We want to offer moulding shops a five-axis traverse take-out robot that stands on the press and reaches into the mould from above. In one mould opening it has to take out the moulding and the runner, then put them down separately beside the press, with the moulding laid flat. The moulding side carries 8 kg including the customer's tool, centred up to 70 mm off the tool face, and lifts at 1 g. The runner side carries 1 kg. Customer tools need two vacuum lines and one compressed-air line.

From the platen's mounting pad the tool must get 700 mm down and 800 mm out over the mould. Give it at least 850 mm of vertical travel, 450 mm along the mould's opening direction and 1.3 m sideways. I'd like the vertical move done in 0.8 s and the sideways one in 1.5 s. There's 1.6 m of headroom over the pad and 2.7 m of length sideways, moving parts included. Keep it under 350 kg. The pad is about 420 x 160 mm, with six M16 holes: two rows 280 mm apart, three holes a row at 35 mm, to EUROMAP 18. The press talks EUROMAP 67. Supply is single-phase 230 V on a 16 A circuit, and 6 bar air. If power or air fails, no arm may sink and the tool may not swing down.

We'd build 300 a year. It's a mid-priced machine: cost matters, but it has to run for shifts on end. We're a machine builder with our own metal shop, so keep dedicated tooling small, and let two fitters build one from sub-assemblies made on the bench.

# The design

**What the mould and the press ask for**

The hard case is 8 kg at the bottom of the stroke, pulled up at 1 g and then moved sideways off the mould core. I take 5 m/s² for that crosswise move. My estimates, to be weighed, are 52 kg for the crosswise frame with its traverse carriage, housing and controls, 20 kg for an arm carriage with its drives, 8 kg for a first arm stage, 5.8 kg for the second stage with wrist and 3.4 kg for the one with the runner gripper.

**1. Two-stage arms, because of the roof**

A single bar must stay in its guides at the bottom of the stroke. The upper guide block ends 759 mm above the pad, so with 850 mm of travel the raised bar would reach 1,609 mm before any hose loop. That breaks the 1.6 m limit. Two stages of 475 mm give 950 mm of travel and a height of 1,376 mm over the cable chain.

An endless 15 mm belt runs round two 24-tooth wheels on the first stage. One run is clamped to the carriage and the other to the second stage, so one motor moves both.

**2. Two crosswise profiles with the arms between them**

With one beam the arm would hang at its side. At 173 mm from profile to tool line, the arm's two stages and their load, 21.8 kg, would twist the beam with about 21.8 × 9.81 × 0.173 = 37 N m. Two 40 × 80 mm extrusions, 320 mm apart, share that weight instead. Each carries a size 20 rail, and both arm carriages run on the same pair.

The carriages are C-shaped and open toward each other, so the arms can close up. Between the rails they are 49 mm deep.

**3. A closed traverse beam**

With both arms out, they alone twist the beam with (41.8 × 0.97 + 32.4 × 0.72) × 9.81 = 630 N m. A trough bent from 8 mm plate, closed by an 18 mm rail bed, has a torsion constant of about 8.5 × 10⁶ mm⁴. Over the 415 mm from the last pedestal screws to the carriage this gives about 0.4 mm at the tool. The same section slit open has about 0.26 × 10⁶ mm⁴, and the tool would drop some 12 mm.

The two size 25 rails are 116 mm apart: 630 / 0.116 = 5.4 kN a rail, or 2.7 kN a block, plus 0.3 kN of weight, against 32.7 kN.

The pedestal is a welded box of S235. With the carriage far out, roughly 3 kN m tips it, which is about 3 kN on each of the three rear M16 bolts. The arms' overhang adds about 2 kN to the outer one.

**4. Motors that climb standing belts**

A fixed motor needs a belt loop with a return run, and the crosswise frame would need two loops side by side. Instead each moving drive climbs one open belt. Two 60 mm idlers wrap the belt about half round the pulley; steel-corded HTD 5M may not bend backwards round less. On the vertical axes the motor stays on the carriage and the belt moves with the first stage.

All five axes use a 5:1 size 60 planetary reducer.

| Axis | Needed | Available |
|---|---|---|
| Vertical, holding | (8 + 2 × 13.8) × 9.81 = 349 N | 475 N rated |
| Vertical, 1 g lift at the tool | 659 N | 1,426 N peak |
| Crosswise, 5 m/s² | 41.8 × 5 = 209 N | 315 N rated |
| Traverse, 3.5 m/s² | 126 × 3.5 = 441 N, plus friction | 445 N rated, 1,337 N peak |

At the 1 g lift the vertical reducer turns 659 × 0.0239 = 16 N m against its 40 N m. If the slack run is only just taut, its shaft carries about 660 N, or 1.43 kN at the motor's peak, against 1.5 kN. A tighter belt uses up that last 5%, so its tension has to be worked out and the drive's peak capped to suit.

The arm's guides see the sideways pull. On the second stage it is 13.8 × 5 × 0.87 / 0.09 = 670 N a block, against 7.8 kN. On the upright it is about 1.4 kN against 17.8 kN.

**5. Nothing sinks**

Both vertical motors have spring brakes of 3.2 N m. Through the reducer that is 3.2 × 5 / 0.0239 = 670 N, about twice the 349 N to be held.

**6. An air wrist, because it has only two positions**

The moulding comes out upright and is laid down flat, so a servo would be wasted here. A 50 mm cylinder drives a rack and a 32-tooth pinion of 24 mm pitch radius. At 6 bar it pushes with 1,178 N, which gives 1,178 × 0.024 = 28.3 N m, or 23.6 N m at 5 bar. The load is 8 × 19.6 × 0.110 = 17.3 N m, and the flap and tool plate add about 0.2 N m. A 40 mm cylinder would give 18.1 N m, only about 4% more than that, and a loss of 0.2 bar would use it up. Pilot check valves trap the air if the supply fails, and without current the valve pushes the tool upright. Set screws stop the flap at 0 and 90 degrees.

**7. A runner gripper that pulls itself shut**

A 32 mm cylinder draws one pin through the slots of two steel jaws: 414 / 2 × 13 / 36 = 75 N a jaw. The teeth lie across the pull. A 1 kg runner at 1 g pulls with 20 N. Without current the valve keeps the jaws shut, and a pilot check valve traps the air if the supply fails.

**8. Lines that cross five axes**

Five nylon chains carry the lines across the servo axes: one along the traverse, two behind the crosswise frame and one over each arm. Hoses continue inside the second stages. The controller rides in the housing at the frame's root, so motor cables don't cross the traverse. Mains, pendant, fence and press plug in under a fixed box behind the beam, through four sockets of different sizes.

**Making 300 a year with little tooling**

- Pedestal and beam: laser-cut plate, sawn bar and welds. Both are stress-relieved before their datum faces are milled.
- Carriages, uprights, end stops and belt clamps: 6061-T6 milled from plate, with no casting patterns.
- Profiles and arm stages: sawn 6063 extrusions, whose sections need dies of our own.
- Covers, trays and housing: bent DC01 sheet with clinch nuts.
- Idler sleeves and wrist gears: 42CrMo4; rack and pinion are to be nitrided, which the parts list doesn't say yet.
- Two designs of ABS end cap, three pieces in all, are the only ones that need a mould of our own.
- Shared parts: both arms use the same first stage, upright and motor plate.
- Bought: motors, reducers, pulleys, belts, rails, chains, cylinders, valves, controller and safety relay.

**Order of assembly and service**

1. Bolt and dowel the beam to the pedestal. Fit rails, blocks and end stops.
2. Build the crosswise frame with the traverse reducer, and lower it onto the blocks.
3. Thread the traverse belt; fit end caps, tray and inlet box.
4. Set the runner carriage on the frame, then the product carriage. Each gets its vertical drive and a telescope built on the bench.
5. Tension the crosswise belts; fit chains and hoods.
6. Fit the traverse motor, floor, controls and housing.

A hatch in the housing gives access to the interface board. The traverse reducer and idlers are screwed on from below, so changing one means lifting the frame off its blocks. I accept that for a low frame.

**Check against the brief**

- Both parts in one mould opening: to be tested on a press. The model's cycle drops the runner at 900 mm of traverse and lays the moulding flat at 1,400 mm.
- Payload 8 kg at 70 mm, 1 g lift: met by calculation. The vertical drive has the force, and even at 5 bar the wrist has 23.6 N m for the 17.5 N m that it needs. The price is a wider and heavier wrist.
- Runner 1 kg: grip to be tested on real sprues.
- Tool lines, two vacuum and one air: met, three 6 mm hoses to the wrist, two from ejectors and one from a valve.
- Reach, 700 mm down and 800 mm out: met, 827 mm down and 942 mm out where the buffers touch.
- Travel, 850, 1,300 and 450 mm: met, 950 mm vertical between buffers, 1,500 mm sideways, and 520 mm crosswise between buffers for either arm while the other stands at its own end of the frame.
- 850 mm in 0.8 s: to be tested. At 1 g it takes 2 × √(0.85 / 9.81) = 0.59 s before settling.
- 1.3 m in 1.5 s: to be tested. Calculated 1.3 / 1.6 + 1.6 / 3.5 = 1.27 s.
- Headroom: met, 1,376 mm of 1,600 mm.
- Length: met, 2,364 mm of 2,700 mm with the vertical motors at the far buffer.
- Mass: to be confirmed on the scales; 295 kg is specified.
- Mounting: met, a 370 × 140 mm foot on the 420 × 160 mm pad, with six M16 clearance holes at 280 and 35 mm.
- Supply: not met yet. The rated 3,570 W / 230 V = 15.5 A leaves little in hand on a 16 A circuit. In apparent power, controller and 24 V supply can draw at least (3,600 + 108) / 230 = 16.1 A, which is too much, so the controller's input must be limited and the draw then tested with all axes moving.
- EUROMAP 67: wired for it; to be tested on a press.
- Power or air failure: not met yet. The brakes hold the arms and trapped air holds the wrist, whose valve pushes the tool upright without current. That air leaks away in time and the tool would swing down, so the wrist cylinder needs a rod lock, which isn't in the model yet. Plain ejectors would drop the moulding, so these suck without current, and check valves keep the vacuum if the air fails. Blow-off valves let go on command. Cups and jaws leak, so without air a part can still drop in time; how long they hold has to be tested. The tool's compressed-air line isn't held, so a gripper on it must close by a spring.
- Running for shifts on end, and assembly by two fitters: to be tested. Pedestal and beam need a hoist.
- Cost: not costed. Dies for four extruded sections and two cap moulds have to be priced with it.

Two more weak spots remain. The traverse buffers take only a slow overrun: at full speed the carriage holds ½ × 126 × 1.6² = 161 J. The end flags trip 6 and 22 mm before contact, while a stop at 8 m/s² needs 160 mm, so full-speed protection rests on the controller's travel limits. So a safe stop from full speed at the ends is missed. Each end needs a shock absorber for those 161 J plus the motor's 1,337 N over its stroke, and an end stop that takes its force. But the carriage can go only about 12 mm past first contact before it meets the belt's clamped end, and the cross tray passes 4.5 mm over the end stop at home. Stroke, belt ends, end stops and travel still have to be worked out together. The other is how long the extended arm swings before it can pick; that needs a test.

I haven't yet put the shock absorbers and the wrist's rod lock into the model below. That holds up its release.

design.py (build123d, millimetres) builds the pieces and their assembly, and ends with product, the parts list, where each made piece names the folder of its shop programs. Part 1 of 5:

FILE: design.py
"""Five-axis traverse take-out robot for an injection moulding press.

The traverse (the maker's Z) runs along -y, the crosswise frame (X1, X2) along -x, and two telescopic arms (Y1, Y2)
go down between the frame's profiles. In an arm's own frame u points from its upright to its second stage:
+x on the product arm and -x on the runner arm, which is its mirror image.
"""
import math
from collections import defaultdict
from functools import cache
from typing import NamedTuple

from build123d import *


# ---------------------------------------------------------------- standards
PITCH = {3: 0.5, 4: 0.7, 5: 0.8, 6: 1, 8: 1.25, 10: 1.5}
CLEAR = {3: 3.4, 4: 4.5, 5: 5.5, 6: 6.6, 8: 9, 10: 11, 16: 17.5}
HEAD = {3: 5.5, 4: 7, 5: 8.5, 6: 10, 8: 13, 10: 16}  # ISO 4762
HEAD_ROOM = {3: 6.5, 4: 8, 5: 9.5, 6: 11, 8: 15, 10: 18}
HEX_KEY = {3: 2.5, 4: 3, 5: 4, 6: 5, 8: 6, 10: 8}
LEAD_IN = 0.5
COVER_T, BRACKET_T = 1.5, 2.5  # sheet; the inside radius of a bend is one thickness
BEARINGS = {6900: (10, 13.8, 22, 6), 6802: (15, 17.9, 24, 5), 6002: (15, 20.4, 32, 9)}  # bore, inner ring, outside, width
RING_PRESS, PIN_PRESS = 0.01, 0.02  # interference of a bearing ring (M7 outside, m5 inside) and of a dowel
WHEEL_PRESS = 0.02  # interference of an outer ring that turns with an aluminium wheel (N7); these bearings have C3 play
SLIP, DOWEL_D, DOWEL_L, DOWEL_SUNK = 0.02, 5, 14, 8  # play of a locating fit; the dowels in the arm carriages
CLINCH = {3: (4.2, 6.3, 1.5), 4: (5.4, 7.9, 2)}  # self-clinching nuts: hole, body, height
LOCK_T = 0.5  # serrated washer M4
STUD_D, STUD_L = 4, 12  # self-clinching studs; the standoffs are as long
BUFFER_D, BUFFER_H, BUFFER_STUD = 20, 20, 10
SWITCH_W, SWITCH_L = 17, 28  # inductive switch
SWITCH_HOLES = (12, 22)  # from its sensing face


class Guide(NamedTuple):
    """A size of profile rail, and its block."""
    size: int
    width: float
    height: float
    waist: float
    screw: int
    sink: float
    top: float
    block_w: float
    block_l: float
    hole_x: float
    hole_y: float


GUIDE_25 = Guide(25, 23, 22, 17, 6, 9, 36, 48, 104.6, 50, 35)  # long, low block
GUIDE_20 = Guide(20, 20, 17.5, 14.6, 5, 8.5, 30, 44, 77.5, 36, 32)
GUIDE_15 = Guide(15, 15, 12.5, 11, 4, 5.3, 24, 34, 56.8, 26, 26)
RAIL_PITCH, BLOCK_GAP, BLOCK_THREAD = 60, 4.6, 6


def grid(dx, dy, x=0, y=0):
    """The four corners of a hole pattern."""
    return [(x + i * dx / 2, y + j * dy / 2) for i in (-1, 1) for j in (-1, 1)]


def rail_holes(length):
    count = int((length - 16) // RAIL_PITCH) + 1
    return [(k - (count - 1) / 2) * RAIL_PITCH for k in range(count)]


# ---------------------------------------------------------------- servo drives
class Motor(NamedTuple):
    """An AC servo motor with a standard 60 or 80 mm flange."""
    name: str
    flange: int
    spigot: float
    circle: float
    screw: int
    shaft: float
    body: float
    stator: float
    brake: float
    torque: float


MOTOR_Z = Motor("Traverse motor", 80, 70, 90, 6, 19, 72, 94, 0, 2.39)
MOTOR_X = Motor("Crosswise motor", 60, 50, 70, 5, 14, 58, 76, 0, 1.27)
MOTOR_Y = Motor("Vertical motor", 80, 70, 90, 6, 19, 72, 124, 48, 2.39)
MOTOR_FLANGE_T, MOTOR_SHAFT_L, SPIGOT_H, ENCODER_L, PLUG_H = 8, 30, 3, 28, 12
RATIO, EFFICIENCY, RPM, OVERLOAD = 5, 0.95, 3000, 3
REDUCER_D, REDUCER_L, REDUCER_ROUND, REDUCER_SPIGOT, REDUCER_CIRCLE = 60, 76, 46, 40, 52  # size 60 planetary
REDUCER_HOLES = grid(REDUCER_CIRCLE / math.sqrt(2), REDUCER_CIRCLE / math.sqrt(2))
OUTPUT_D, OUTPUT_L, KEY_AT, KEY_W, KEY_L = 14, 34, 23, 5, 20
MOUNT_T, PULLEY_AT, PULLEY_SEAT = 10, 12, 34.5  # from the reducer's face
TOOTH, BELT_BACK, BELT_LAND, BELT_TIP = 5, 1.15, 0.55, 2.55  # HTD 5M, from the pitch line
IDLER_D, IDLER_LIP, IDLER_GAP = 60, 25, 4  # a steel-cord HTD 5M belt bends backwards round 60 at least
PILOT_DEEP = 2  # an idler's sleeve stands in a bored seat of its wall
ECCENTRIC, SLEEVE_FLATS = 0.8, 19
SLEEVE_SHORT, SLEEVE_CAP_T = 0.3, 2.5  # the sleeve ends short, so that its cap clamps the inner rings
BELT_SET = 0.15  # how far the taut belt beds onto an idler
IDLER_R = IDLER_D / 2 + BELT_BACK - BELT_SET
ANCHOR_T, ANCHOR_SCREWS, CLAMP_L, CLAMP_T, CLAMP_EDGE = 12, (-8, 8), 30, 6, 7
ANCHOR_AXIS = BELT_BACK + ANCHOR_T / 2  # from the pitch line to the screws that hold the fixed anchor against its wall
TENSION_HEAD, TENSION_THREAD, TENSION_SCREWS = 24, 19, (-13, 13)  # these screws lie in the plane of the cords


class Sleeve(NamedTuple):
    """The fixed axle of a wheel on two bearings; heights count from its wall."""
    name: str
    cap: str
    rings: str
    bearing: int
    screw: int
    foot_d: float
    foot: tuple
    shoulder_d: float
    shoulder: float

    @property
    def top(self):
        return self.shoulder + 2 * BEARINGS[self.bearing][3]

    @property
    def bore(self):
        return self.screw + 0.2


IDLER_SLEEVE = Sleeve("Idler sleeve", "Idler cap", "Idler bearing", 6002, 8, 28, (-PILOT_DEEP, 3), 20, 9)
LOOP_SLEEVE = Sleeve("Eccentric sleeve", "Sleeve cap", "Loop bearing", 6900, 6, 22, (0, 7), 13.5, 11.5)


class Drive(NamedTuple):
    """A motor and reducer whose pulley climbs along an open belt."""
    name: str
    motor: Motor
    teeth: int
    width: int
    offset: float  # from the pulley's axis to the belt's straight run
    length: int
    wrap: int = 90  # round each idler

    @property
    def radius(self):
        return self.teeth * TOOTH / math.tau

    @property
    def straight(self):
        """The belt between the pulley and an idler."""
        wrap = math.radians(self.wrap)
        return (self.offset - IDLER_R + (self.radius + IDLER_R) * math.cos(wrap)) / math.sin(wrap)

    @property
    def idlers(self):
        wrap = math.radians(self.wrap)
        return [(self.offset - IDLER_R, side * ((self.radius + IDLER_R) * math.sin(wrap) + self.straight * math.cos(wrap))) for side in (-1, 1)]


DRIVE_Z = Drive("Traverse", MOTOR_Z, 32, 30, 43, 1950)
DRIVE_X = Drive("Crosswise", MOTOR_X, 24, 25, 38, 1080, 85)
DRIVE_Y = Drive("Vertical", MOTOR_Y, 30, 25, 66, 765)


def clamp_holes(width):
    return grid(20, width + 6)


# ---------------------------------------------------------------- pedestal and traverse
BASE_W, FOOT_L, FOOT_T, SIDE_T, WEB_T, TOP_T = 140, 370, 22, 8, 8, 12
PEDESTAL_STOCK, BEAM_STOCK = 3, 2  # milled off the datum faces of the two weldments
BEAM_Z, BEAM_H, BEAM_WALL, BEAM_R = 340, 90, 8, 12
BEAM_FLOOR, BEAM_BEND, BED_T = BEAM_WALL - BEAM_STOCK, 12, 18
TOP_Z, BEAM_TOP = BEAM_Z - TOP_T, BEAM_Z + BEAM_H
TOP_Y = (-1203, 77)
NOSE, NOSE_R, KNEE, KNEE_R = (-1187, 265), 45, (-202, 76), 35
LIFT_HOLES, LIFT_D = [(-355, 283), (-765, 283)], 36
SIDE_HOLES = [(40, 105), (40, 55)]  # M6, for cable clips
WEB_Y = (-110, 60)
PLATEN_HOLES = [(x, y) for x in (-35, 0, 35) for y in (-140, 140)]  # M16, on the 35 mm grid of a EUROMAP 18 platen
BEAM_Y = (-1830, 345)
BEAM_SCREWS = [(x, y) for x in (-34, 34) for y in range(10, -1200, -230)]
BEAM_DOWELS, DOWEL_SLOT = [(0, -50), (0, -1080)], 14  # the beam takes the first in a hole and the second in a slot
RAIL_X, RAIL_SEAT, Z_RAIL_L, Z_RAIL_Y = 58, BEAM_TOP - 4, 2000, -785
Z_RANGE = (-40, 1510)  # buffer to buffer; the controller uses 1500
Z_BELT_X = 29
STOP_X, STOP_T, STOP_H, STOP_SINK, Z_BUFFER = (-22, 38), 40, 51, 9, (0, 472)
STOP_SCREWS = grid(24, 22)  # M8
Z_FLAG_L, Z_FLAG_Z, Z_FLAG_SCREWS = 28, 396, (-7, 7)
ZONE_CAM, ZONE_Y, ZONE_Z, ZONE_SINK, ZONE_SCREWS = (10, 1040, 12), -905, 419, 4.5, range(-480, 481, 240)  # from 520 mm of traverse on
CAP_WALL, CAP_DRAFT, Z_CAP_L, X_CAP_L = 3, 1, 64, 94
Z_CAP_SCREWS, Z_CAP_REACH = (-18, 18), 12
Z_TRAY_Y, Z_TRAY_W, Z_TRAY_Z, Z_TRAY_SCREW_Z = (-1762, -880), 95, 320, 372
Z_TRAY_SCREWS = range(-1720, -900, 260)
REGULATOR_AT, REGULATOR_SCREWS = (-290, TOP_Z + TOP_T / 2), (-28, 28)  # on the pedestal, under the zone switch's way

# ---------------------------------------------------------------- inlet box behind the beam
INLET_Y, INLET_Z, INLET_D = (-840, -470), (258, 398), 120
INLET_SCREWS, BEAM_EARTH, BOX_EARTH = [(y, 384) for y in (-822, -600, -505)], (-822, 364), (-790, 270)
INLET_ENTRY_X, LID_SCREWS, LID_LIP = 126, (-800, -510), 14
SOCKET_AT, SOCKET_PLATE, SOCKET_T, SOCKET_WINDOW, SOCKET_FEET = (130, -635), (290, 72), 10, (250, 54), grid(274, 56)
SOCKETS = {"Mains": (-105, 25), "Panel": (-60, 20), "Fence": (-22, 16)}  # place along the plate, and thread; the panel is the pendant
PRESS_AT, PRESS_CUTOUT, PRESS_SCREWS = 65, (74, 48), grid(92, 42)  # bulkhead housing of size 32 A, for EUROMAP 67
CONTACTORS, FILTER_AT, SAFETY_AT, EAR_PITCH = [(-765, 303), (-765, 367)], (-678, 303), (-678, 367), (-36, 36)
CONTACTOR_SIZE, FILTER_SIZE, SAFETY_SIZE = (58, 45, 48), (60, 45, 28), (60, 45, 85)
INTERLOCK_AT = (-553, 326)
INTERLOCK_PLUGS = {"link": (-2, 9), "press": (30, -38), "pendant": (-44, -38), "fence": (-16, -38),
                   "safety relay": (-46, 36), "contactor 1": (-58, -8), "contactor 2": (-58, 20)}

# ---------------------------------------------------------------- crosswise frame
FRAME_Y, FRAME_W, FRAME_Z = -55, 360, 482
PROFILE_W, PROFILE_H, PROFILE_R, PROFILE_X = 40, 80, 4, (-1120, 238)
FRAME_TOP, FRAME_MID = FRAME_Z + PROFILE_H, FRAME_Z + PROFILE_H / 2
FRONT, BACK = FRAME_Y - FRAME_W / 2, FRAME_Y + FRAME_W / 2
PROFILE_Y = (FRONT + PROFILE_W / 2, BACK - PROFILE_W / 2)
GROOVES = (-20, 20)
SLOT_MOUTH, SLOT_LIP, SLOT_W, SLOT_DEEP = 6.2, 3.5, 12.4, 11.5
STRIP_W, STRIP_T = 12, 6
SADDLE_W, SADDLE_T = 2 * RAIL_X + GUIDE_25.block_w, FRAME_Z - RAIL_SEAT - GUIDE_25.top
SADDLE_STEP, BLOCK_EDGE = 8, 3  # the shoulders that square the profiles, and the one for a rail's blocks
SADDLE_TOP = FRAME_Z + SADDLE_STEP
RAIL_LIP = 3  # the shoulder for a crosswise rail
Z_BLOCKS, Z_BLOCK_SINK = grid(2 * RAIL_X, 214), 8.5
ROOT_SCREWS, ROOT_SINK = (-72, -54, 54, 72), 10
Z_PULLEY_X = Z_BELT_X - DRIVE_Z.offset
SWITCH_GAP, SWITCH_PLATE_T = 2.5, 8
Z_SWITCH_X, Z_SWITCH_Z, Z_SWITCH_SCREWS = -81, 432, [(-76, 467), (-76, 477)]
ZONE_SWITCH_X, ZONE_BRACKET_SCREWS = BASE_W / 2 + ZONE_CAM[0] + SWITCH_GAP, [(62, 472), (76, 472)]
TIE_T = 12
X_CAP_RIM, X_CAP_PLAY = -1082, 1.2
X_CAP_RIBS, X_CAP_SCREWS = (-120, -30, 30, 135), (-110, 0, 110)
X_RAIL_L, X_RAIL_X = 980, -590
X_MOTOR_U, X_MOTOR_Y, X_REDUCER_Z = -27, 35, 568
X_BELT_Z = X_REDUCER_Z - PULLEY_AT - 2.5 - DRIVE_X.width / 2
X_ANCHOR_SCREWS = [(X_MOTOR_Y + side * (DRIVE_X.offset - ANCHOR_AXIS), X_BELT_Z + z) for side in (-1, 1) for z in ANCHOR_SCREWS]
X_TENSION_SCREWS = [(X_MOTOR_Y + side * DRIVE_X.offset, X_BELT_Z + z) for side in (-1, 1) for z in TENSION_SCREWS]
BELT_POST_W, BELT_POST_T, BELT_POST_HEEL, BELT_POST_SCREWS = 90, 12, (27, 18), [(19, 7), (19, 63)]
X_BUFFER, STOP_THREAD = (-110, 548), 15
X_SWITCH_Y, X_SWITCH_Z = -186, 582.5
X_TRAY_X, X_TRAY_W, X_TRAY_Z = (-1000, 60), 122, 488
X_TRAY_SCREWS = range(-960, 60, 245)

# ---------------------------------------------------------------- housing and controls
HOUSE_X, HOUSE_Y, EAVES, HIP_H, HIP = (-70, 250), (FRONT, 40), 790, 66, 20
FLOOR_Z = FRAME_TOP + BRACKET_T
FLOOR_SCREWS = [(x, y) for x in (-30, 210) for y in PROFILE_Y]
HOUSE_SCREW_Z, HOUSE_FRONT_SCREWS, HOUSE_SIDE_SCREWS = 578, (8, 120, 232), (-110, 15)
EJECTORS, EJECTOR_SCREWS, EJECTOR_PORT = [(-36, 728), (44, 728)], (-26, 8), -9
DOOR_X, DOOR_W, DOOR_H, DOOR_SCREWS, ENTRY_T = 138, 120, 34, (-66, 66), 12  # where the arms' lines leave
DOOR_Y = HOUSE_Y[1] - COVER_T - 4.5 - ENTRY_T / 2
RISER_AT, RISER_SIZE, RISER_SCREWS = (123, -136), (76, 40), (-46, 46)  # where the supply lines come up
HATCH_AT, HATCH_SIZE, HATCH_SCREWS = (146, 695), (180, 146), grid(164, 162)
FAN_X, FAN_HOLES = -45, grid(71.5, 71.5)  # 80 mm fan, in line with the heat sink
CONTROL_AT, CONTROL_SIZE, CONTROL_LEG, CONTROL_FEET = (167, -105), (134, 228, 198), 60, grid(84, 168, 13, 9)
CONTROL_SOCKETS = {"X1": [(109, -104), (109, -84)], "Y1": [(126, -104), (126, -84)], "X2": [(175, -104), (175, -84)], "Y2": [(192, -104), (192, -84)],
                   "Z": [(126, -13), (110, -13)], "pendant": [(132, -142)], "mains": [(149, -142)], "resistor": [(149, -125)]}  # in its underside
VALVES_AT, VALVES_FEET, VALVE_PORTS = (2, -166), grid(108, 44), (-24, -16, -8, 0, 8, 16, 24)
PANEL_X, PANEL_Y, PANEL_FEET = 38, (-135, 30), [(55, -115), (55, 10)]
SUPPLY_AT, SUPPLY_HOLES = (-55, 738), grid(105, 77)
BOARD_AT, BOARD_SIZE, BOARD_T, BOARD_HOLES = (-52, 738), (150, 96), 1.6, grid(140, 86) + [(0, -43), (0, 43)]
STANDOFF = STUD_L - BRACKET_T
INPUTS = ["Z_END", "HELD1", "HELD2", "X1_HOME", "Y1_UP", "UPRIGHT", "X2_HOME", "Y2_UP", "JAWS_EMPTY", "AIR", "OUTSIDE", "ARMS_NEAR", "RESISTOR_COOL"]
BOARD_PLUGS = dict(zip(INPUTS, [(x, y) for y in (30, 17) for x in range(-6, 51, 14)] + [(x, 43) for x in (22, 36, 50)]))
BOARD_TERMINALS = {"24 V": (-56, -38), "link": (-27, -19), "fan": (-20, -38), "brake 1": (20, -38), "brake 2": (44, -38),
                   "controller": (-43, 30), "valves": (-54, 10)}
PANEL_PORT, GROMMET_D = (-13, 600), 25
RESISTOR_Y, RESISTOR_SIZE, RESISTOR_EARS = -103, (140, 60, 30), (-78, 78)  # on the root plate, which is its heat sink
FLOOR_EARTHS, COVER_EARTH, LUG_T = [(72, -100), (72, -22)], (47, 640), 0.8


# ---------------------------------------------------------------- arms
class Chain(NamedTuple):
    """A cable chain lying in a U: the lengths of its runs count from the middle of the bend."""
    width: float
    radius: float
    fixed: float
    moving: float


CHAIN_H, CHAIN_WALL, LINK, CHAIN_END, CHAIN_SCREWS = 30, 1.5, 35, 40, (-10, 10)
Z_CHAIN_X, Z_BEND = 122, -1085
Z_CHAIN = Chain(70, (FRAME_Z - Z_TRAY_Z) / 2, 75, FRONT + CHAIN_END - Z_BEND)


class Arm(NamedTuple):
    name: str
    number: int
    x: float  # of the first stage's outer face
    hand: int
    stroke: tuple  # crosswise, along +x
    plate_end: float
    blocks: tuple
    tube_w: float
    tube_wall: float
    tube_end: float
    chain_u: float
    arch: float
    mast_top: float
    chain: Chain
    lane: float
    bend: float
    cross_chain: Chain


PRODUCT_ARM = Arm("Product", 1, -943, 1, (-28, 492), 101, (-23, 59), 52, 5, 335, 84, 1286, 1335, Chain(60, 90, 551, 85), 157, -937, Chain(50, 94, 295, 98))
RUNNER_ARM = Arm("Runner", 2, -198, -1, (-520, 0), 132, (8, 90), 26, 4, 362, 72, 1252, 1292, Chain(40, 90, 517, 85), 213, -552, Chain(50, 106, 60, 302))
ARMS = (RUNNER_ARM, PRODUCT_ARM)
STAGE_STROKE = 475  # of each stage: the tool moves 950
PLATE_Z, PLATE_T, PLATE_U = FRAME_TOP + GUIDE_20.top, 15, -94
DECK = PLATE_Z + PLATE_T
THROAT_U, THROAT_Y, IDLER_NOTCH = -31, (-176, -14), (-57, -125)  # the carriage's opening for the arm
KEEL = PLATE_Z - X_REDUCER_Z + MOUNT_T  # between the rails the carriage is so much deeper
KEEL_Y = (PROFILE_Y[0] + GUIDE_20.block_w / 2 + 2, PROFILE_Y[1] - GUIDE_20.block_w / 2)  # the rear blocks bear on it
ARM_BUFFER_Y, EDGE_BUFFER_Y = -215, 0
FOOT_RELIEF, RELIEF_Y = 10, (24, 44)  # the runner carriage's end clears the other's post foot while their buffer gives
GAP_SWITCH, GAP_FLAG_SCREWS = (123, -12.5), (-4, 8)  # reports that the arms are about to meet
Y_MOTOR_U, Y_REDUCER_Y, Y_MOTOR_Z = -58, -169, 650
Y_BELT_Y = Y_REDUCER_Y + PULLEY_AT + 2.5 + DRIVE_Y.width / 2
Y_BELT_U = Y_MOTOR_U + DRIVE_Y.offset
MOTOR_RIM, MOTOR_FOOT = 5, (34, 13, 42)
MOTOR_PLATE_SCREWS, MOTOR_PLATE_DOWELS = grid(20, 22, -17.5, 25), [(-27.5, 25), (-7.5, 25)]  # from the reducer's face
# Both arms share one first stage with its ends
STAGE_T, STAGE_Y, STAGE_Z, STAGE_L, END_T = 30, (-92, -22), 846, 798, 10
STAGE_VOIDS = [(10, 25, -82, -62), (5, 25, -49, -35)]
STAGE_SCREWS = [(15, -87), (15, -55.5), (15, -28.5)]
STAGE_RAIL_Y, STAGE_RAIL_L, UPRIGHT_BLOCKS = -74, STAGE_L - 1, (640, 720)
UPRIGHT_W, UPRIGHT_T, UPRIGHT_STEPS = 60, 15, [(62, 30), (44, 70), (30, 110), (21, 146)]  # thickness up to each height
UPRIGHT_SCREWS, UPRIGHT_DOWELS = [(-14, 0), (-48, 0)], [(-31, -24), (-31, 24)]
KEEL_GRIP = 18  # the metal over the heads of the screws that come up through the carriage
STOP_BAR_T, STOP_BAR_SCREWS, Y_BUFFER_U = 16, UPRIGHT_BLOCKS, -15
TOOL_Y, TUBE_D, TUBE_TOP, TUBE_RAIL_L, TUBE_RAIL_Z, STAGE_BLOCKS = -42, 44, 1120, 680, 760, (480, 570)
TUBE_U, TUBE_FRONT = STAGE_T + GUIDE_15.top, TOOL_Y - TUBE_D / 2
SPIGOT_L, SPIGOT_SCREWS = {"Product": 50, "Runner": 26}, {"Product": (10, 40), "Runner": (7, 19)}  # above the tube's end
SPIGOT_PLAY, SPIGOT_THREAD, REAR_SPIGOT_SCREW, HOSE_SLOT = 0.2, 14, 26, 26  # the hose slot's middle lies so far above the spigot
LOOP_W, LOOP_TEETH, LOOP_CENTRES, LOOP_U = 15, 24, 690, STAGE_T / 2  # the doubling belt
LOOP_R, LOOP_Y = LOOP_TEETH * TOOTH / math.tau, STAGE_Y[0] - (LOOP_SLEEVE.shoulder + LOOP_SLEEVE.top) / 2
HOLDER_Z, HOLDER_T, HOLDER_SCREWS = STAGE_Z - 55 * TOOTH, 22, (-80, -42)
CARRIER_Z, CARRIER_U, CARRIER_L, CARRIER_T, CARRIER_SCREWS = STAGE_Z + 38 * TOOTH, 67, 36, 14, (-10, 10)
MAST_T, MAST_REACH, MAST_SCREWS = 8, 34, (1075, 1105)
TUBE_CAP_T, TUBE_CAP_SCREWS = 10, (87, 99)
TUBE_STRIP_Z, TUBE_STRIP_L = 1066, 100
COVER_U, COVER_Y, COVER_SIDE, COVER_SCREWS = (14, 88), -165, 52, (22, 62)
Y_SWITCH_U = 33.5
POST_TOP = 872
POST_FOOT_T, POST_FEET, CHAIN_ARM_T = 6, grid(18, 36, 0, -34), 5
HOOD_U, HOOD_Y, HOOD_STEP, HOOD_TOPS, HOOD_SCREWS = -26, (-176, 80), -42, (775, 755), (-164, -20, 55)
HOOD_PORT = (-107, 640)
LEAD_Z = 708  # where the leads cross the vertical reducer
LEAD_Y = -9  # where they pass behind the arm
# Between the two chain posts the product arm's vertical motor has its cables over and under the other lines
POST_TIERS = [(141, 140, 720), (141, LEAD_Y, 720)], [(144, 130, 636), (144, LEAD_Y, 654)]
BOX_U, BOX_D, BOX_TOP, BOX_SCREWS = (-14, 58), 60, 765, (-11.5, 11.5)

# ---------------------------------------------------------------- wrist, about its pivot
WRIST_Z, ROD_X = 130, 11
WRIST_X, WRIST_W, WRIST_H, WRIST_POCKET = (-18, 40), 45, (-20, 75), 24
WRIST_PAD_Z, WRIST_PAD = 52, grid(18, 14)  # on the front, for a sensor or hose bracket
MODULE, PINION_TEETH, GEAR_W, BACKLASH, RACK_BACK, RACK_HEAD = 1.5, 32, 14, 0.1, 32, (26, 36)
WRIST_BEARING, PINION_HUB, SHAFT_SEAT, SHAFT_KEYWAY, PINION_KEYWAY = 6802, 26, 15.02, 4.5, 9.8
PINION_R = MODULE * PINION_TEETH / 2
RACK_GAPS = [k * math.pi * MODULE for k in range(-8, 3)]
RACK_END = -40.5  # with the tool upright the rack stands out under the body
SLIDE_T, SLIDE_PLAY, SLIDE_SCREWS = 3, 0.05, grid(18, 70, 0, 27)  # the bronze plate behind the rack
FLIP, FLIP_STROKE = 90, 40
RACK_STROKE = PINION_R * math.radians(FLIP)
AIR_PRESSURE, ROD_D, PISTON_L, GLAND_L = 0.6, 12, 20, 24  # N/mm2; both cylinders
WRIST_CYLINDER, WRIST_BORE, WRIST_TIES = (58, 58, 100), 50, grid(48, 35)  # 28 N m: 8 kg, 70 mm off the tool face, takes 17.5 in a lift at 1 g
EAR_T, EAR_Y, EAR_R, EAR_SCREWS, CROSS_PIN, SPRING_PIN_L = 8, 27, 14, (-22, 7), 4, 26
FLAP_X, FLAP_T, FLAP_Z, FLAP_WINDOW = -22, 8, (-36, 67), (17, 34)
FLAP_STOP_Y, FLAP_STOPS = 17, (57, -29)  # set screws that meet the body at 0 and at 90 degrees
TOOL_PLATE, TOOL_Z, TOOL_SCREWS, TOOL_HOLES = (80, 56, 10), -7, grid(30, 20), grid(68, 40)  # four M6 for the tool
TOOL_DOWELS = [(0, -20), (0, 20)]
TOOL_PORTS = [(x, 38) for x in (-11, 4, 19)]  # two vacuum circuits and one gripping circuit
TIE_L, TIE_THREAD, TIE_SPARE, TIE_SOCKET = 130, 10, 6, 11

# ---------------------------------------------------------------- sprue gripper, about the jaws' pins
JAW_Z, JAW_Y, JAW_W, JAW_L, JAW_PIN, GRIP_STROKE = 194, 13, 12, 46, 4, 5
GRIP_HEAD, GRIP_ROOF = (-7, 41), 31
GRIP_CYLINDER, GRIP_BORE, GRIP_TIES = (36, 40, 92), 32, grid(27, 31)  # 75 N a jaw
YOKE_TOP, JAW_GROOVES = 22, [3 + 4.5 * k - JAW_L for k in range(4)]
JAW_VEES, VEE_DEEP = (-3.6, 0, 3.6), 1.6  # they leave teeth across the pull
JAW_TAIL, JAW_SWITCH_Z, JAW_SWITCH, JAW_SWITCH_SCREWS = 27, 22, (32, 9, 6), (-11, 11)  # a 4 mm sprue keeps the tail 0.5 further off

X, Y, Z = Vector(1, 0, 0), Vector(0, 1, 0), Vector(0, 0, 1)
CUT = Mode.SUBTRACT
ON_BASE = (Align.CENTER, Align.CENTER, Align.MIN)


# ================================================================ features
def corner(before, at, after, radius):
    """Start, middle and end of the arc that rounds a corner."""
    back, on = (before - at).normalized(), (after - at).normalized()
    half = math.radians(back.get_angle(on)) / 2
    reach = radius / math.tan(half)
    return at + back * reach, at + (back + on).normalized() * (radius / math.sin(half) - radius), at + on * reach


def outline(*points):
    """A sketch through the points; a third number rounds that corner."""
    spots = [Vector(p[0], p[1]) for p in points]
    arcs = [corner(spots[k - 1], spots[k], spots[(k + 1) % len(spots)], p[2]) if len(p) > 2 else (spots[k],) for k, p in enumerate(points)]
    edges = []
    for last, arc in zip(arcs[-1:] + arcs, arcs):
        if (arc[0] - last[-1]).length > 1e-6:
            edges.append(Edge.make_line(last[-1], arc[0]))
        if len(arc) > 1:
            edges.append(Edge.make_three_point_arc(*arc))
    return Face(Wire(edges))


def rounded(x0, x1, y0, y1, r):
    return outline((x0, y0, r), (x1, y0, r), (x1, y1, r), (x0, y1, r))


def window(at, size, r):
    return rounded(at[0] - size[0] / 2, at[0] + size[0] / 2, at[1] - size[1] / 2, at[1] + size[1] / 2, r)


def octagon(size, bevel):
    a, b = size / 2, size / 2 - bevel
    return outline((a, -b), (a, b), (b, a), (-b, a), (-a, b), (-a, -b), (-b, -a), (b, -a))


def hexagon(flats):
    return outline(*[(flats / math.sqrt(3) * math.cos(k * math.pi / 3), flats / math.sqrt(3) * math.sin(k * math.pi / 3)) for k in range(6)])


def slab(sketch, start, end, on=Plane.XY, mode=Mode.ADD):
    """Extrudes a sketch, or several, between two heights over a plane."""
    faces = sketch if isinstance(sketch, list) else [sketch]
    extrude([on.offset(start) * face for face in faces], amount=end - start, dir=on.z_dir, mode=mode)


def turned(*profile):
    """Revolves (radius, z) points about z."""
    revolve(Plane.XZ * outline(*profile), Axis.Z)


def block(x0, x1, y0, y1, z0, z1, mode=Mode.ADD):
    with Locations(((x0 + x1) / 2, (y0 + y1) / 2, (z0 + z1) / 2)):
        Box(abs(x1 - x0), abs(y1 - y0), abs(z1 - z0), mode=mode)


def level(points, z):
    return [(x, y, z) for x, y in points]


def boss(points, way, d, length, mode=Mode.ADD):
    with Locations(*[Plane(p, z_dir=way) for p in points]):
        Cylinder(d / 2, length, align=ON_BASE, mode=mode)


def drill(points, way, d, depth):
    boss(points, way, d, depth, CUT)


def tap(points, way, m, depth):
    """A blind thread, with its core hole three pitches deeper."""
    drill(points, way, m, depth)
    drill(points, way, round(m - PITCH[m], 1), depth + 3 * PITCH[m])


def ream(points, way, d, depth):
    """A blind dowel hole, drilled 2 deeper than it is reamed."""
    drill(points, way, d, depth)
    drill(points, way, round(d - 0.2, 1), depth + 2)


def counterbore(points, way, m, depth, sink):
    drill(points, way, CLEAR[m], depth)
    drill(points, way, HEAD_ROOM[m], sink)


def seat(point, way, d, depth):
    """An H7 bore with a lead-in."""
    drill([point], way, d, depth)
    with Locations(Plane(point, z_dir=way)):
        Cone(d / 2 + LEAD_IN, d / 2, LEAD_IN, align=ON_BASE, mode=CUT)


def setback(t, angle=90):
    """From the sharp outer corner of a bend to where it begins."""
    return 2 * t * math.tan(math.radians(angle) / 2)


def flange(on, start, end, angle, t, shape, radius=None):
    """Bends a flange off the edge start-end of a panel that lies on a plane; it leaves to the left of the edge and a
    positive angle folds it up. shape is its flat length, or its sketch. Gives the flange's own plane."""
    a, b = on.from_local_coords(start), on.from_local_coords(end)
    edge, width, radius = Plane(a, b - a, on.z_dir), (b - a).length, radius or t
    hinge = Axis(a + on.z_dir * (t + radius if angle > 0 else -radius), edge.x_dir * math.copysign(1, angle))
    revolve(Face(Wire.make_polygon([a, b, b + on.z_dir * t, a + on.z_dir * t])), hinge, abs(angle))
    spin = Axis((0, 0, 0), hinge.direction)
    panel = Plane(hinge.position + (a - hinge.position).rotate(spin, abs(angle)), edge.x_dir, on.z_dir.rotate(spin, abs(angle)))
    slab(shape if isinstance(shape, Face) else outline((0, 0), (width, 0), (width, shape), (0, shape)), 0, t, panel)
    return panel


def reducer_seat(drive, face, rim):
    """Recess, spigot bore and screw holes for a reducer that stands on a plane, rim deep in its wall, and the seats of its idlers on the far side."""
    up, wall = face.z_dir, MOUNT_T + rim - PILOT_DEEP
    drill([face.origin], up, REDUCER_D + 2, rim)
    seat(face.origin, -up, REDUCER_SPIGOT, MOUNT_T)
    counterbore([face.from_local_coords(p) for p in level(REDUCER_HOLES, -MOUNT_T)], up, 5, MOUNT_T, 5)
    for spot in (face.from_local_coords(p) for p in level(drive.idlers, -MOUNT_T)):
        seat(spot, up, IDLER_SLEEVE.foot_d, PILOT_DEEP)
        tap([spot + up * PILOT_DEEP], up, IDLER_SLEEVE.screw, min(wall, 2 * IDLER_SLEEVE.screw))


# ================================================================ pedestal and traverse
def make_pedestal_foot():
    with BuildPart() as foot:
        slab(rounded(-BASE_W / 2, BASE_W / 2, -FOOT_L / 2, FOOT_L / 2, 2), 0, FOOT_T)
        drill(level(PLATEN_HOLES, 0), Z, CLEAR[16], FOOT_T)
    return foot.part


def make_pedestal_side():
    with BuildPart() as side:
        slab(outline((FOOT_L / 2 - 6, FOOT_T), (TOP_Y[1], TOP_Z), (TOP_Y[0], TOP_Z), (*NOSE, NOSE_R), (*KNEE, KNEE_R), (-FOOT_L / 2, FOOT_T)), 0, SIDE_T)
        drill(level(LIFT_HOLES, 0), Z, LIFT_D, SIDE_T)
        drill(level(SIDE_HOLES, 0), Z, 6, SIDE_T)
    return side.part


def make_pedestal_web():
    with BuildPart() as web:
        block(SIDE_T - BASE_W / 2, BASE_W / 2 - SIDE_T, 0, TOP_Z - FOOT_T, -WEB_T / 2, WEB_T / 2)
        drill([(0, 220, -WEB_T / 2)], Z, 50, WEB_T)  # vent
    return web.part


def make_pedestal_belly():
    """Closes the underside and wraps round the nose; its origin is the nose's sharp corner."""
    down, up = Vector(*KNEE) - Vector(*NOSE), Vector(TOP_Y[0], TOP_Z) - Vector(*NOSE)
    angle, half = 180 - down.get_angle(up), BASE_W / 2 - SIDE_T
    start = NOSE_R * math.tan(math.radians(angle) / 2)
    with BuildPart() as belly:
        block(start, down.length - KNEE_R, -half, half, 0, WEB_T)
        flange(Plane.XY, (start, -half), (start, half), angle, WEB_T, up.length - start - 2.2, NOSE_R - WEB_T)
    return belly.part


def make_pedestal_top():
    with BuildPart() as top:
        slab(rounded(-BASE_W / 2, BASE_W / 2, *TOP_Y, 2), 0, TOP_T)
        drill(level(BEAM_SCREWS, 0), Z, 10, TOP_T)
        drill(level(BEAM_DOWELS, 0), Z, 8 - PIN_PRESS, TOP_T)
        tap([(BASE_W / 2, REGULATOR_AT[0] + y, REGULATOR_AT[1] - TOP_Z) for y in REGULATOR_SCREWS], -X, 6, 12)
    return top.part


def stop_places():
    """The middles of the traverse's two end stops, along y; the second stands back to leave the belt's tensioner room."""
    reach = BUFFER_H + STOP_T / 2
    return FRONT - Z_RANGE[1] - reach, BACK - Z_RANGE[0] + reach + outer_stop_length()


def flag_places():
    """The traverse's switch meets a flag shortly before each buffer."""
    switch = FRONT - SWITCH_PLATE_T - SWITCH_W / 2
    return switch - Z_RANGE[1] - 8, switch - Z_RANGE[0] - 8


def beam_channel():
    """The beam's trough as it is bent, with the stock under its floor."""
    half, (y0, y1), floor = BASE_W / 2 - BEAM_BEND - BEAM_WALL, BEAM_Y, Plane.XY.offset(-BEAM_STOCK)
    with BuildPart() as channel:
        block(-half, half, y0, y1, -BEAM_STOCK, BEAM_FLOOR)
        for start, end in (((-half, y0), (-half, y1)), ((half, y1), (half, y0))):
            flange(floor, start, end, 90, BEAM_WALL, BEAM_H - BED_T - BEAM_FLOOR - BEAM_BEND, BEAM_BEND)
    return channel.part


def make_traverse_beam():
    half, channel, dowel = BASE_W / 2, beam_channel(), 8 + SLIP
    behind = [(y, Z_TRAY_SCREW_Z) for y in Z_TRAY_SCREWS] + INLET_SCREWS
    with BuildPart() as beam:
        add(channel)
        block(-half, half, *BEAM_Y, -BEAM_STOCK, 0, CUT)
        drill(level(BEAM_SCREWS, 0), Z, CLEAR[10], BEAM_FLOOR)
        drill(level(BEAM_DOWELS[:1], 0), Z, dowel, BEAM_FLOOR)
        slab(window(BEAM_DOWELS[1], (dowel, DOWEL_SLOT), 3), 0, BEAM_FLOOR, mode=CUT)
        drill([(half, y, z - BEAM_Z) for y, z in behind], -X, 6, BEAM_WALL)
        drill([(half, BEAM_EARTH[0], BEAM_EARTH[1] - BEAM_Z)], -X, 4, BEAM_WALL)
        drill([(-half, at + y, Z_FLAG_Z - BEAM_Z) for at in flag_places() for y in Z_FLAG_SCREWS], X, 4, BEAM_WALL)
    return beam.part


def make_rail_bed():
    """Closes the beam and carries its rails; z = 0 is its top."""
    half = BASE_W / 2
    with BuildPart() as bed:
        block(-half, half, *BEAM_Y, -BED_T, 0)
        for side in (-1, 1):  # rail seats, each with a shoulder
            block(side * (RAIL_X - GUIDE_25.width / 2), side * half, *BEAM_Y, RAIL_SEAT - BEAM_TOP, 0, CUT)
        drill([(x, Z_RAIL_Y + y, 0) for x in (-RAIL_X, RAIL_X) for y in rail_holes(Z_RAIL_L)], -Z, GUIDE_25.screw, BED_T)
        drill([(x, at + y, 0) for at in stop_places() for x, y in STOP_SCREWS], -Z, 8, BED_T)
        drill(level(BEAM_SCREWS, 0), -Z, HEAD_ROOM[10], BED_T)  # way in for the pedestal screws
        drill([(x, y, 0) for x in Z_CAP_SCREWS for y in (BEAM_Y[0] + Z_CAP_REACH, BEAM_Y[1] - Z_CAP_REACH)], -Z, 4, BED_T)
        tap([(half, ZONE_Y + y, ZONE_Z - BEAM_TOP) for y in ZONE_SCREWS], -X, 4, 8)
    return bed.part


def make_zone_cam():
    """Its switch sees it while the arms are outside the mould area"""
    with BuildPart() as cam:
        Box(*ZONE_CAM, align=(Align.MIN, Align.CENTER, Align.CENTER))
        counterbore([(ZONE_CAM[0], y, 0) for y in ZONE_SCREWS], -X, 4, ZONE_CAM[0], ZONE_SINK)
    return cam.part


def make_end_stop():
    belt_z = FRAME_Z + belt_level(DRIVE_Z) - BEAM_TOP
    belt_screws = [(Z_BELT_X - ANCHOR_AXIS, z) for z in ANCHOR_SCREWS] + [(Z_BELT_X, z) for z in TENSION_SCREWS]
    with BuildPart() as stop:
        slab(rounded(*STOP_X, -STOP_T / 2, STOP_T / 2, 2), 0, STOP_H)
        counterbore(level(STOP_SCREWS, STOP_H), -Z, 8, STOP_H, STOP_SINK)
        for side in (-1, 1):
            tap([(Z_BUFFER[0], side * STOP_T / 2, Z_BUFFER[1] - BEAM_TOP)], Y * -side, 6, 12)
        drill([(x, -STOP_T / 2, belt_z + z) for x, z in belt_screws], Y, CLEAR[5], STOP_T)
    return stop.part


def cap_body(width, height, length, edge, inset=0):
    """The form of an end cap, from its rim at z = 0 out to its undercut nose; y is up."""
    slope, w, h, tip = math.tan(math.radians(CAP_DRAFT)), width / 2 - inset, height / 2 - inset, length - inset
    with BuildPart() as body:
        slab(outline((-h, 0), (h, 0), (h - slope * tip, tip, 14 - inset), (4, tip, 60 - inset), (slope * (tip - 24) - h, tip - 24, 16 - inset)), -w, w, Plane.YZ)
        slab(outline((-w, 0), (w, 0), (w - slope * length, length), (slope * length - w, length)), -height, height, Plane.XZ, Mode.INTERSECT)
        cheeks = body.faces().sort_by(Axis.X)
        fillet([e for face in (cheeks[0], cheeks[-1]) for e in face.edges() if e.center().Z > 1], edge - inset)
    return body.part


def cap_shell(width, height, length, edge):
    """An end cap's wall, with a sunk field for the badge and three flutes under it."""
    outside, skin, room = (cap_body(width, height, length, edge, inset) for inset in (0, 0.8, CAP_WALL))
    with BuildPart() as marks:
        slab([rounded(k * width / 7 - 2, k * width / 7 + 2, -32, -10, 1.5) for k in (-1, 0, 1)] + [rounded(-width / 4, width / 4, -2, 22, 4)], length - 30, length + 1)
        add(skin, mode=CUT)
    with BuildPart() as shell:
        add(outside)
        add(room, mode=CUT)
        add(marks.part, mode=CUT)
    return shell.part


def make_traverse_cap():
    form, reach = (BASE_W, BEAM_H, Z_CAP_L, BEAM_R), Z_CAP_REACH + 8
    roof, floor = BEAM_H / 2 - BED_T, BEAM_FLOOR - BEAM_H / 2
    shell, hollow = cap_shell(*form), cap_body(*form, CAP_WALL - 1)
    with BuildPart() as room:
        add(hollow)
        block(-BASE_W / 2, BASE_W / 2, -BEAM_H / 2, BEAM_H / 2, -reach, 0)
    with BuildPart() as cap:
        with BuildSketch(Plane.XY.offset(-reach)):  # a tongue under the rail bed and two fins on the beam's floor
            with Locations((0, roof - 1.7)):
                Rectangle(56, 3)
            with Locations((-40, floor + 7.2), (40, floor + 7.2)):
                Rectangle(2, 14)
        extrude(amount=Z_CAP_L + reach, taper=-0.55)
        with BuildSketch(), Locations((-40, floor - 1), (40, floor - 1)):
            Rectangle(2, 6)
        extrude(amount=Z_CAP_L, taper=-0.55)
        add(room.part, mode=Mode.INTERSECT)
        add(shell)
        drill([(x, roof, -Z_CAP_REACH) for x in Z_CAP_SCREWS], -Y, 4.2, 5)  # the tips of two screws pin it
    return cap.part


def make_traverse_flag():
    """Marks an end of the traverse."""
    t, top = BRACKET_T, Z_SWITCH_Z - SWITCH_GAP - Z_FLAG_Z - setback(BRACKET_T)
    with BuildPart() as flag:
        block(-Z_FLAG_L / 2, Z_FLAG_L / 2, -6, top, -t, 0)
        flange(Plane.XY.offset(-t), (-Z_FLAG_L / 2, top), (Z_FLAG_L / 2, top), 90, t, 17)
        drill([(x, 0, 0) for x in Z_FLAG_SCREWS], -Z, CLEAR[4], t)
    return flag.part


def make_traverse_tray():
    t, s, (y0, y1) = BRACKET_T, setback(BRACKET_T), Z_TRAY_Y
    floor, lane = Plane.XY.offset(-t), Z_CHAIN_X - BASE_W / 2
    with BuildPart() as tray:
        block(s, Z_TRAY_W - s, y0, y1, -t, 0)
        flange(floor, (s, y0), (s, y1), 90, t, 62)
        flange(floor, (Z_TRAY_W - s, y1), (Z_TRAY_W - s, y0), 90, t, 20)
        drill([(0, y, Z_TRAY_SCREW_Z - Z_TRAY_Z) for y in Z_TRAY_SCREWS], X, CLEAR[6], t)
        drill([(lane + x, Z_BEND + Z_CHAIN.fixed - CHAIN_END / 2, 0) for x in CHAIN_SCREWS], -Z, CLINCH[4][0], t)
    return tray.part


# ================================================================ inlet box
def inlet_studs():
    return [(y + a, z) for y, z in (*CONTACTORS, FILTER_AT, SAFETY_AT) for a in EAR_PITCH]


def make_inlet_box():
    """Its back lies on z = 0; x runs along the beam and y is up."""
    t, s, depth = COVER_T, setback(COVER_T), SOCKET_AT[0] - BASE_W / 2
    x0, x1, y0, y1 = INLET_Y[0] + s, INLET_Y[1] - s, INLET_Z[0] + s, INLET_Z[1] - s
    entry = (Z_TRAY_Z + CHAIN_H / 2, INLET_ENTRY_X - BASE_W / 2)
    with BuildPart() as box:
        block(x0, x1, y0, y1, 0, t)
        for start, end in (((x0, y0), (x0, y1)), ((x0, y1), (x1, y1)), ((x1, y1), (x1, y0)), ((x1, y0), (x0, y0))):
            flange(Plane.XY, start, end, 90, t, INLET_D - s)
        slab(window(entry, RISER_SIZE[::-1], 10), INLET_Y[0], x0, Plane.YZ, CUT)
        drill([(INLET_Y[0], entry[0], entry[1] + z) for z in RISER_SCREWS], X, CLINCH[4][0], t)
        slab(window((SOCKET_AT[1], depth), SOCKET_WINDOW, 4), -y0, -INLET_Z[0], Plane.XZ, CUT)
        drill([(SOCKET_AT[1] + x, INLET_Z[0], depth + z) for x, z in SOCKET_FEET], Y, CLINCH[4][0], t)
        drill([(x, INLET_Z[0], INLET_D - LID_LIP / 2) for x in LID_SCREWS], Y, CLINCH[4][0], INLET_Z[1] - INLET_Z[0])
        drill(level(INLET_SCREWS, 0), Z, CLEAR[6], t)
        drill([(*BEAM_EARTH, 0)], Z, CLEAR[4], t)
        drill(level(inlet_studs() + [BOX_EARTH], 0), Z, STUD_D, t)
        drill([(INTERLOCK_AT[0] + x, INTERLOCK_AT[1] + y, 0) for x, y in BOARD_HOLES], Z, CLINCH[3][0], t)
    return box.part


def make_inlet_lid():
    """Its lips go over the box, whose rim is at z = 0."""
    t, (x0, x1), (y0, y1) = COVER_T, INLET_Y, (INLET_Z[0] + COVER_T, INLET_Z[1] - COVER_T)
    with BuildPart() as lid:
        block(x0 + t, x1 - t, y0, y1, t, 2 * t)
        for start, end in (((x0 + t, y0), (x0 + t, y1)), ((x0 + t, y1), (x1 - t, y1)), ((x1 - t, y1), (x1 - t, y0)), ((x1 - t, y0), (x0 + t, y0))):
            flange(Plane.XY.offset(t), start, end, -90, t, LID_LIP if start[1] == end[1] else LID_LIP / 2)
        drill([(x, INLET_Z[0] - t, -LID_LIP / 2) for x in LID_SCREWS], Y, CLEAR[4], y1 - y0 + 4 * t)
    return lid.part


def make_socket_plate():
    with BuildPart() as plate:
        slab(window((0, 0), SOCKET_PLATE, 4), 0, SOCKET_T)
        for x, thread in SOCKETS.values():  # 1.5 pitch
            drill([(x, 0, 0)], Z, thread, SOCKET_T)
        slab(window((PRESS_AT, 0), PRESS_CUTOUT, 6.5), 0, SOCKET_T, mode=CUT)
        drill([(PRESS_AT + x, y, 0) for x, y in PRESS_SCREWS], Z, 4, SOCKET_T)
        drill(level(SOCKET_FEET, 0), Z, CLEAR[4], SOCKET_T)
    return plate.part


# ================================================================ crosswise frame
def saddle_block_screws():
    return [p for at in Z_BLOCKS for p in grid(GUIDE_25.hole_y, GUIDE_25.hole_x, *at)]


def make_saddle():
    """The traverse carriage; its origin lies in its middle, level with the seats of the profiles."""
    w, h, under, inner = SADDLE_W / 2, FRAME_W / 2, -SADDLE_T, RAIL_X - GUIDE_25.block_w / 2
    with BuildPart() as saddle:
        block(-w, w, -h, h, under, 0)
        block(-w, w, PROFILE_W - h, h - PROFILE_W, 0, SADDLE_STEP)
        for side in (-1, 1):  # reference edges for the near rail's blocks
            block(-inner, 10, side * 96, side * 150, under - BLOCK_EDGE, under)
        slab([rounded(12, 43, side * h - 22, side * h + 22, 6) for side in (-1, 1)], under, 0, mode=CUT)  # room for the belt's ends
        block(Z_BELT_X - 9, Z_BELT_X + 4.5, -h, h, under, -MOUNT_T, CUT)
        slab([rounded(-inner, Z_BELT_X + 4.5, -90, 90, 12), rounded(-45, 0, -34, 34, 10)], under, -MOUNT_T, mode=CUT)
        reducer_seat(DRIVE_Z, Plane((Z_PULLEY_X, 0, 0)), SADDLE_STEP)
        counterbore(level(saddle_block_screws(), SADDLE_STEP), -Z, 6, SADDLE_T + SADDLE_STEP, Z_BLOCK_SINK)
        counterbore([(x, y - FRAME_Y, under) for x, y in [(x, y) for x in ROOT_SCREWS for y in PROFILE_Y] + inner_stop_screws()], Z, 6, SADDLE_T + SADDLE_STEP, ROOT_SINK)
        tap([(x, y - FRAME_Y, SADDLE_STEP) for x, y in BELT_POST_SCREWS], -Z, 6, 14)
        tap([(x, -h, z - FRAME_Z) for x, z in Z_SWITCH_SCREWS], Y, 4, 9)
        tap([(x, h, z - FRAME_Z) for x, z in ZONE_BRACKET_SCREWS], -Y, 4, 9)
    return saddle.part

def make_switch_bracket():
    """Hangs the traverse's end switch on the saddle's front; y = 0 is the frame's underside."""
    with BuildPart() as bracket:
        slab(rounded(Z_SWITCH_X - 10, Z_SWITCH_X + 10, Z_SWITCH_Z + 6 - FRAME_Z, 0, 2), 0, SWITCH_PLATE_T)
        drill([(x, z - FRAME_Z, 0) for x, z in Z_SWITCH_SCREWS], Z, CLEAR[4], SWITCH_PLATE_T)
        drill([(Z_SWITCH_X, Z_SWITCH_Z + z - FRAME_Z, 0) for z in SWITCH_HOLES], Z, 3, SWITCH_PLATE_T)
    return bracket.part


def make_zone_bracket():
    """Hangs the zone switch on the saddle's back"""
    x0, x1, low = ZONE_SWITCH_X + 4, ZONE_SWITCH_X + SWITCH_L, ZONE_Z - 8 - FRAME_Z
    with BuildPart() as bracket:
        slab(outline((55, 0, 2), (55, -SADDLE_T, 2), (x0, -SADDLE_T, 5), (x0, low, 2), (x1, low, 2), (x1, 0, 12)), 0, SWITCH_PLATE_T)
        drill([(x, z - FRAME_Z, 0) for x, z in ZONE_BRACKET_SCREWS], Z, CLEAR[4], SWITCH_PLATE_T)
        drill([(ZONE_SWITCH_X + x, ZONE_Z - FRAME_Z, 0) for x in SWITCH_HOLES], Z, 3, SWITCH_PLATE_T)
    return bracket.part


def profile_section():
    """The 40 x 80 extrusion, with six slots for size 6 nuts and a shoulder for its rail."""
    m, w = SLOT_MOUTH / 2, SLOT_W / 2
    slot = outline((1, -m), (1, m), (-SLOT_LIP, m), (-SLOT_LIP, w), (-SLOT_DEEP, w, 1), (-SLOT_DEEP, -w, 1), (-SLOT_LIP, -w), (-SLOT_LIP, -m))
    mouths = [((side * PROFILE_W / 2, y), 90 - 90 * side) for side in (-1, 1) for y in GROOVES] + [((0, side * PROFILE_H / 2), 90 * side) for side in (-1, 1)]
    with BuildSketch() as section:
        RectangleRounded(PROFILE_W, PROFILE_H, PROFILE_R)
        with Locations((GUIDE_20.width / 2, PROFILE_H / 2)):
            Rectangle(RAIL_LIP, RAIL_LIP, align=Align.MIN)
        with Locations(*[Location(at, turn) for at, turn in mouths]):
            add(slot, mode=CUT)
        RectangleRounded(32, 20, 3, mode=CUT)
        with GridLocations(26.4, 66.4, 2, 2):
            RectangleRounded(7, 7, 1.5, mode=CUT)
        with Locations(*[(0, y) for y in GROOVES]):
            Circle(3.4, mode=CUT)
    return section.sketch.face()


def make_cross_profile():
    length, section = PROFILE_X[1] - PROFILE_X[0], profile_section()
    with BuildPart() as profile:
        slab(section, 0, length)
        for end, side in ((0, -1), (length, 1)):  # the shoulder ends with the rail
            block(0, PROFILE_W / 2, PROFILE_H / 2, PROFILE_H, end, X_RAIL_X + side * X_RAIL_L / 2 - PROFILE_X[0], CUT)
        drill([(0, y, 0) for y in GROOVES], Z, 8, 20)
        drill([(0, y, length) for y in GROOVES], -Z, 8, 20)
    return profile.part


def nut_strip(length, holes, m):
    with BuildPart() as strip:
        block(-length / 2, length / 2, -STRIP_W / 2, STRIP_W / 2, -STRIP_T, 0)
        drill([(x, 0, 0) for x in holes], -Z, m, STRIP_T)
    return strip.part


def make_rail_strip():
    return nut_strip(X_RAIL_L, rail_holes(X_RAIL_L), GUIDE_20.screw)


def make_root_strip():
    return nut_strip(SADDLE_W, ROOT_SCREWS, 6)


def tie_screws():
    return [(y - FRAME_Y, z) for y in PROFILE_Y for z in GROOVES]


def tie_plate():
    slab(rounded(-FRAME_W / 2, FRAME_W / 2, -PROFILE_H / 2, PROFILE_H / 2, 6), 0, TIE_T)
    drill(level(tie_screws(), 0), Z, CLEAR[8], TIE_T)


def make_root_plate():
    with BuildPart() as plate:
        tie_plate()
        drill([(y - FRAME_Y, z - FRAME_MID, 0) for y, z in X_TENSION_SCREWS], Z, 9, TIE_T)  # for the key that tensions the belts
        drill([(RESISTOR_Y + y - FRAME_Y, 0, 0) for y in RESISTOR_EARS], Z, 4, TIE_T)
    return plate.part


def make_tip_plate():
    with BuildPart() as plate:
        tie_plate()
        drill([(y - FRAME_Y, z - FRAME_MID, 0) for y, z in X_ANCHOR_SCREWS], Z, CLEAR[5], TIE_T)
        drill([(X_BUFFER[0] - FRAME_Y, X_BUFFER[1] - FRAME_MID, 0)], Z, CLEAR[6], TIE_T)
        tap([(y, -PROFILE_H / 2, TIE_T / 2) for y in X_CAP_SCREWS], Y, 4, 10)
    return plate.part


def make_frame_cap():
    """Slips over the tip plate and the ends of both profiles."""
    width, height = (size + 2 * (CAP_WALL + X_CAP_PLAY) for size in (FRAME_W, PROFILE_H))
    form, foot = (width, height, X_CAP_L, PROFILE_R + CAP_WALL), X_CAP_RIM - PROFILE_X[0] + TIE_T
    shell, room = cap_shell(*form), cap_body(*form, CAP_WALL - 1)
    with BuildPart() as cap:
        slab([outline((-y - 0.6, foot), (0.6 - y, foot), (1.05 - y, X_CAP_L), (-y - 1.05, X_CAP_L)) for y in X_CAP_RIBS], -height, height, Plane.XZ)
        add(room, mode=Mode.INTERSECT)
        add(shell)
        drill([(x, -height / 2, foot - TIE_T / 2) for x in X_CAP_SCREWS], Y, CLEAR[4], 2 * CAP_WALL)
    return cap.part


def make_belt_post():
    """Holds the tension screws of both crosswise belts at the frame's root"""
    half, top, (heel, sole) = BELT_POST_W / 2, FRAME_TOP - 2 - SADDLE_TOP, BELT_POST_HEEL
    with BuildPart() as post:
        slab(outline((-half, 0), (half, 0), (half, top, 4), (-half, top, 4)), -BELT_POST_T / 2, BELT_POST_T / 2)
        block(-half, half, 0, sole, 0, heel)
        drill([(y - X_MOTOR_Y, z - SADDLE_TOP, -BELT_POST_T / 2) for y, z in X_TENSION_SCREWS], Z, CLEAR[5], BELT_POST_T)
        drill([(y - X_MOTOR_Y, 0, x) for x, y in BELT_POST_SCREWS], Y, CLEAR[6], sole)
    return post.part


def outer_stop_length():
    return PRODUCT_ARM.x + PLATE_U + PRODUCT_ARM.stroke[0] - BUFFER_H - PROFILE_X[0]


def make_outer_stop():
    """Holds a buffer off the tip plate, and one off the traverse's rear stop"""
    with BuildPart() as stop:
        Cylinder(BUFFER_D / 2, outer_stop_length(), align=ON_BASE)
        drill([(0, 0, 0)], Z, 6 - PITCH[6], outer_stop_length())
        drill([(0, 0, 0)], Z, 6, STOP_THREAD)
        drill([(0, 0, outer_stop_length())], -Z, 6, STOP_THREAD)
    return stop.part


def inner_stop_face():
    return RUNNER_ARM.x - PLATE_U + RUNNER_ARM.stroke[1] + BUFFER_H


def inner_stop_screws():
    return [(x, X_BUFFER[0]) for x in (-70, -54)]


def make_inner_stop():
    """Stands on the saddle with the runner arm's buffer"""
    face, top = inner_stop_face(), FRAME_TOP - 2 - SADDLE_TOP
    with BuildPart() as stop:
        slab(outline((-SADDLE_W / 2, 0), (-47, 0), (-47, 20), (-66, top), (face, top), (face, 32)), -8, 8)
        tap([(face, X_BUFFER[1] - SADDLE_TOP, 0)], X, 6, 12)
        tap([(x, 0, 0) for x, _ in inner_stop_screws()], Y, 6, 14)
    return stop.part


def make_cross_flag():
    """Marks an arm's crosswise home"""
    with BuildPart() as flag:
        slab(rounded(-8, 8, -9, X_SWITCH_Z - 2 - FRAME_MID - GROOVES[1], 2), 0, 12)
        drill([(0, 0, 0)], Z, CLEAR[5], 12)
    return flag.part


def cross_chain_roots():
    return [(arm.bend + arm.cross_chain.fixed - CHAIN_END / 2, arm.lane + y) for arm in ARMS for y in CHAIN_SCREWS]


def make_cross_tray():
    t, s, (x0, x1) = BRACKET_T, setback(BRACKET_T), X_TRAY_X
    floor = Plane.XY.offset(-t)
    with BuildPart() as tray:
        block(x0, x1, s, X_TRAY_W - s, -t, 0)
        flange(floor, (x1, s), (x0, s), 90, t, 62)
        flange(floor, (x0, X_TRAY_W - s), (x1, X_TRAY_W - s), 90, t, 20)
        drill([(x, 0, FRAME_MID + GROOVES[1] - X_TRAY_Z) for x in X_TRAY_SCREWS], Y, CLEAR[5], t)
        drill([(x, y - BACK, 0) for x, y in cross_chain_roots()], -Z, CLINCH[4][0], t)
    return tray.part


# ================================================================ housing
def floor_nuts():
    return [(VALVES_AT[0] + x, VALVES_AT[1] + y) for x, y in VALVES_FEET] + PANEL_FEET + [(DOOR_X + x, DOOR_Y) for x in DOOR_SCREWS]


def controller_legs():
    return [(CONTROL_AT[0] + x, CONTROL_AT[1] + y) for x, y in CONTROL_FEET]


def riser_screws():
    return [(RISER_AT[0] + x, RISER_AT[1]) for x in RISER_SCREWS]
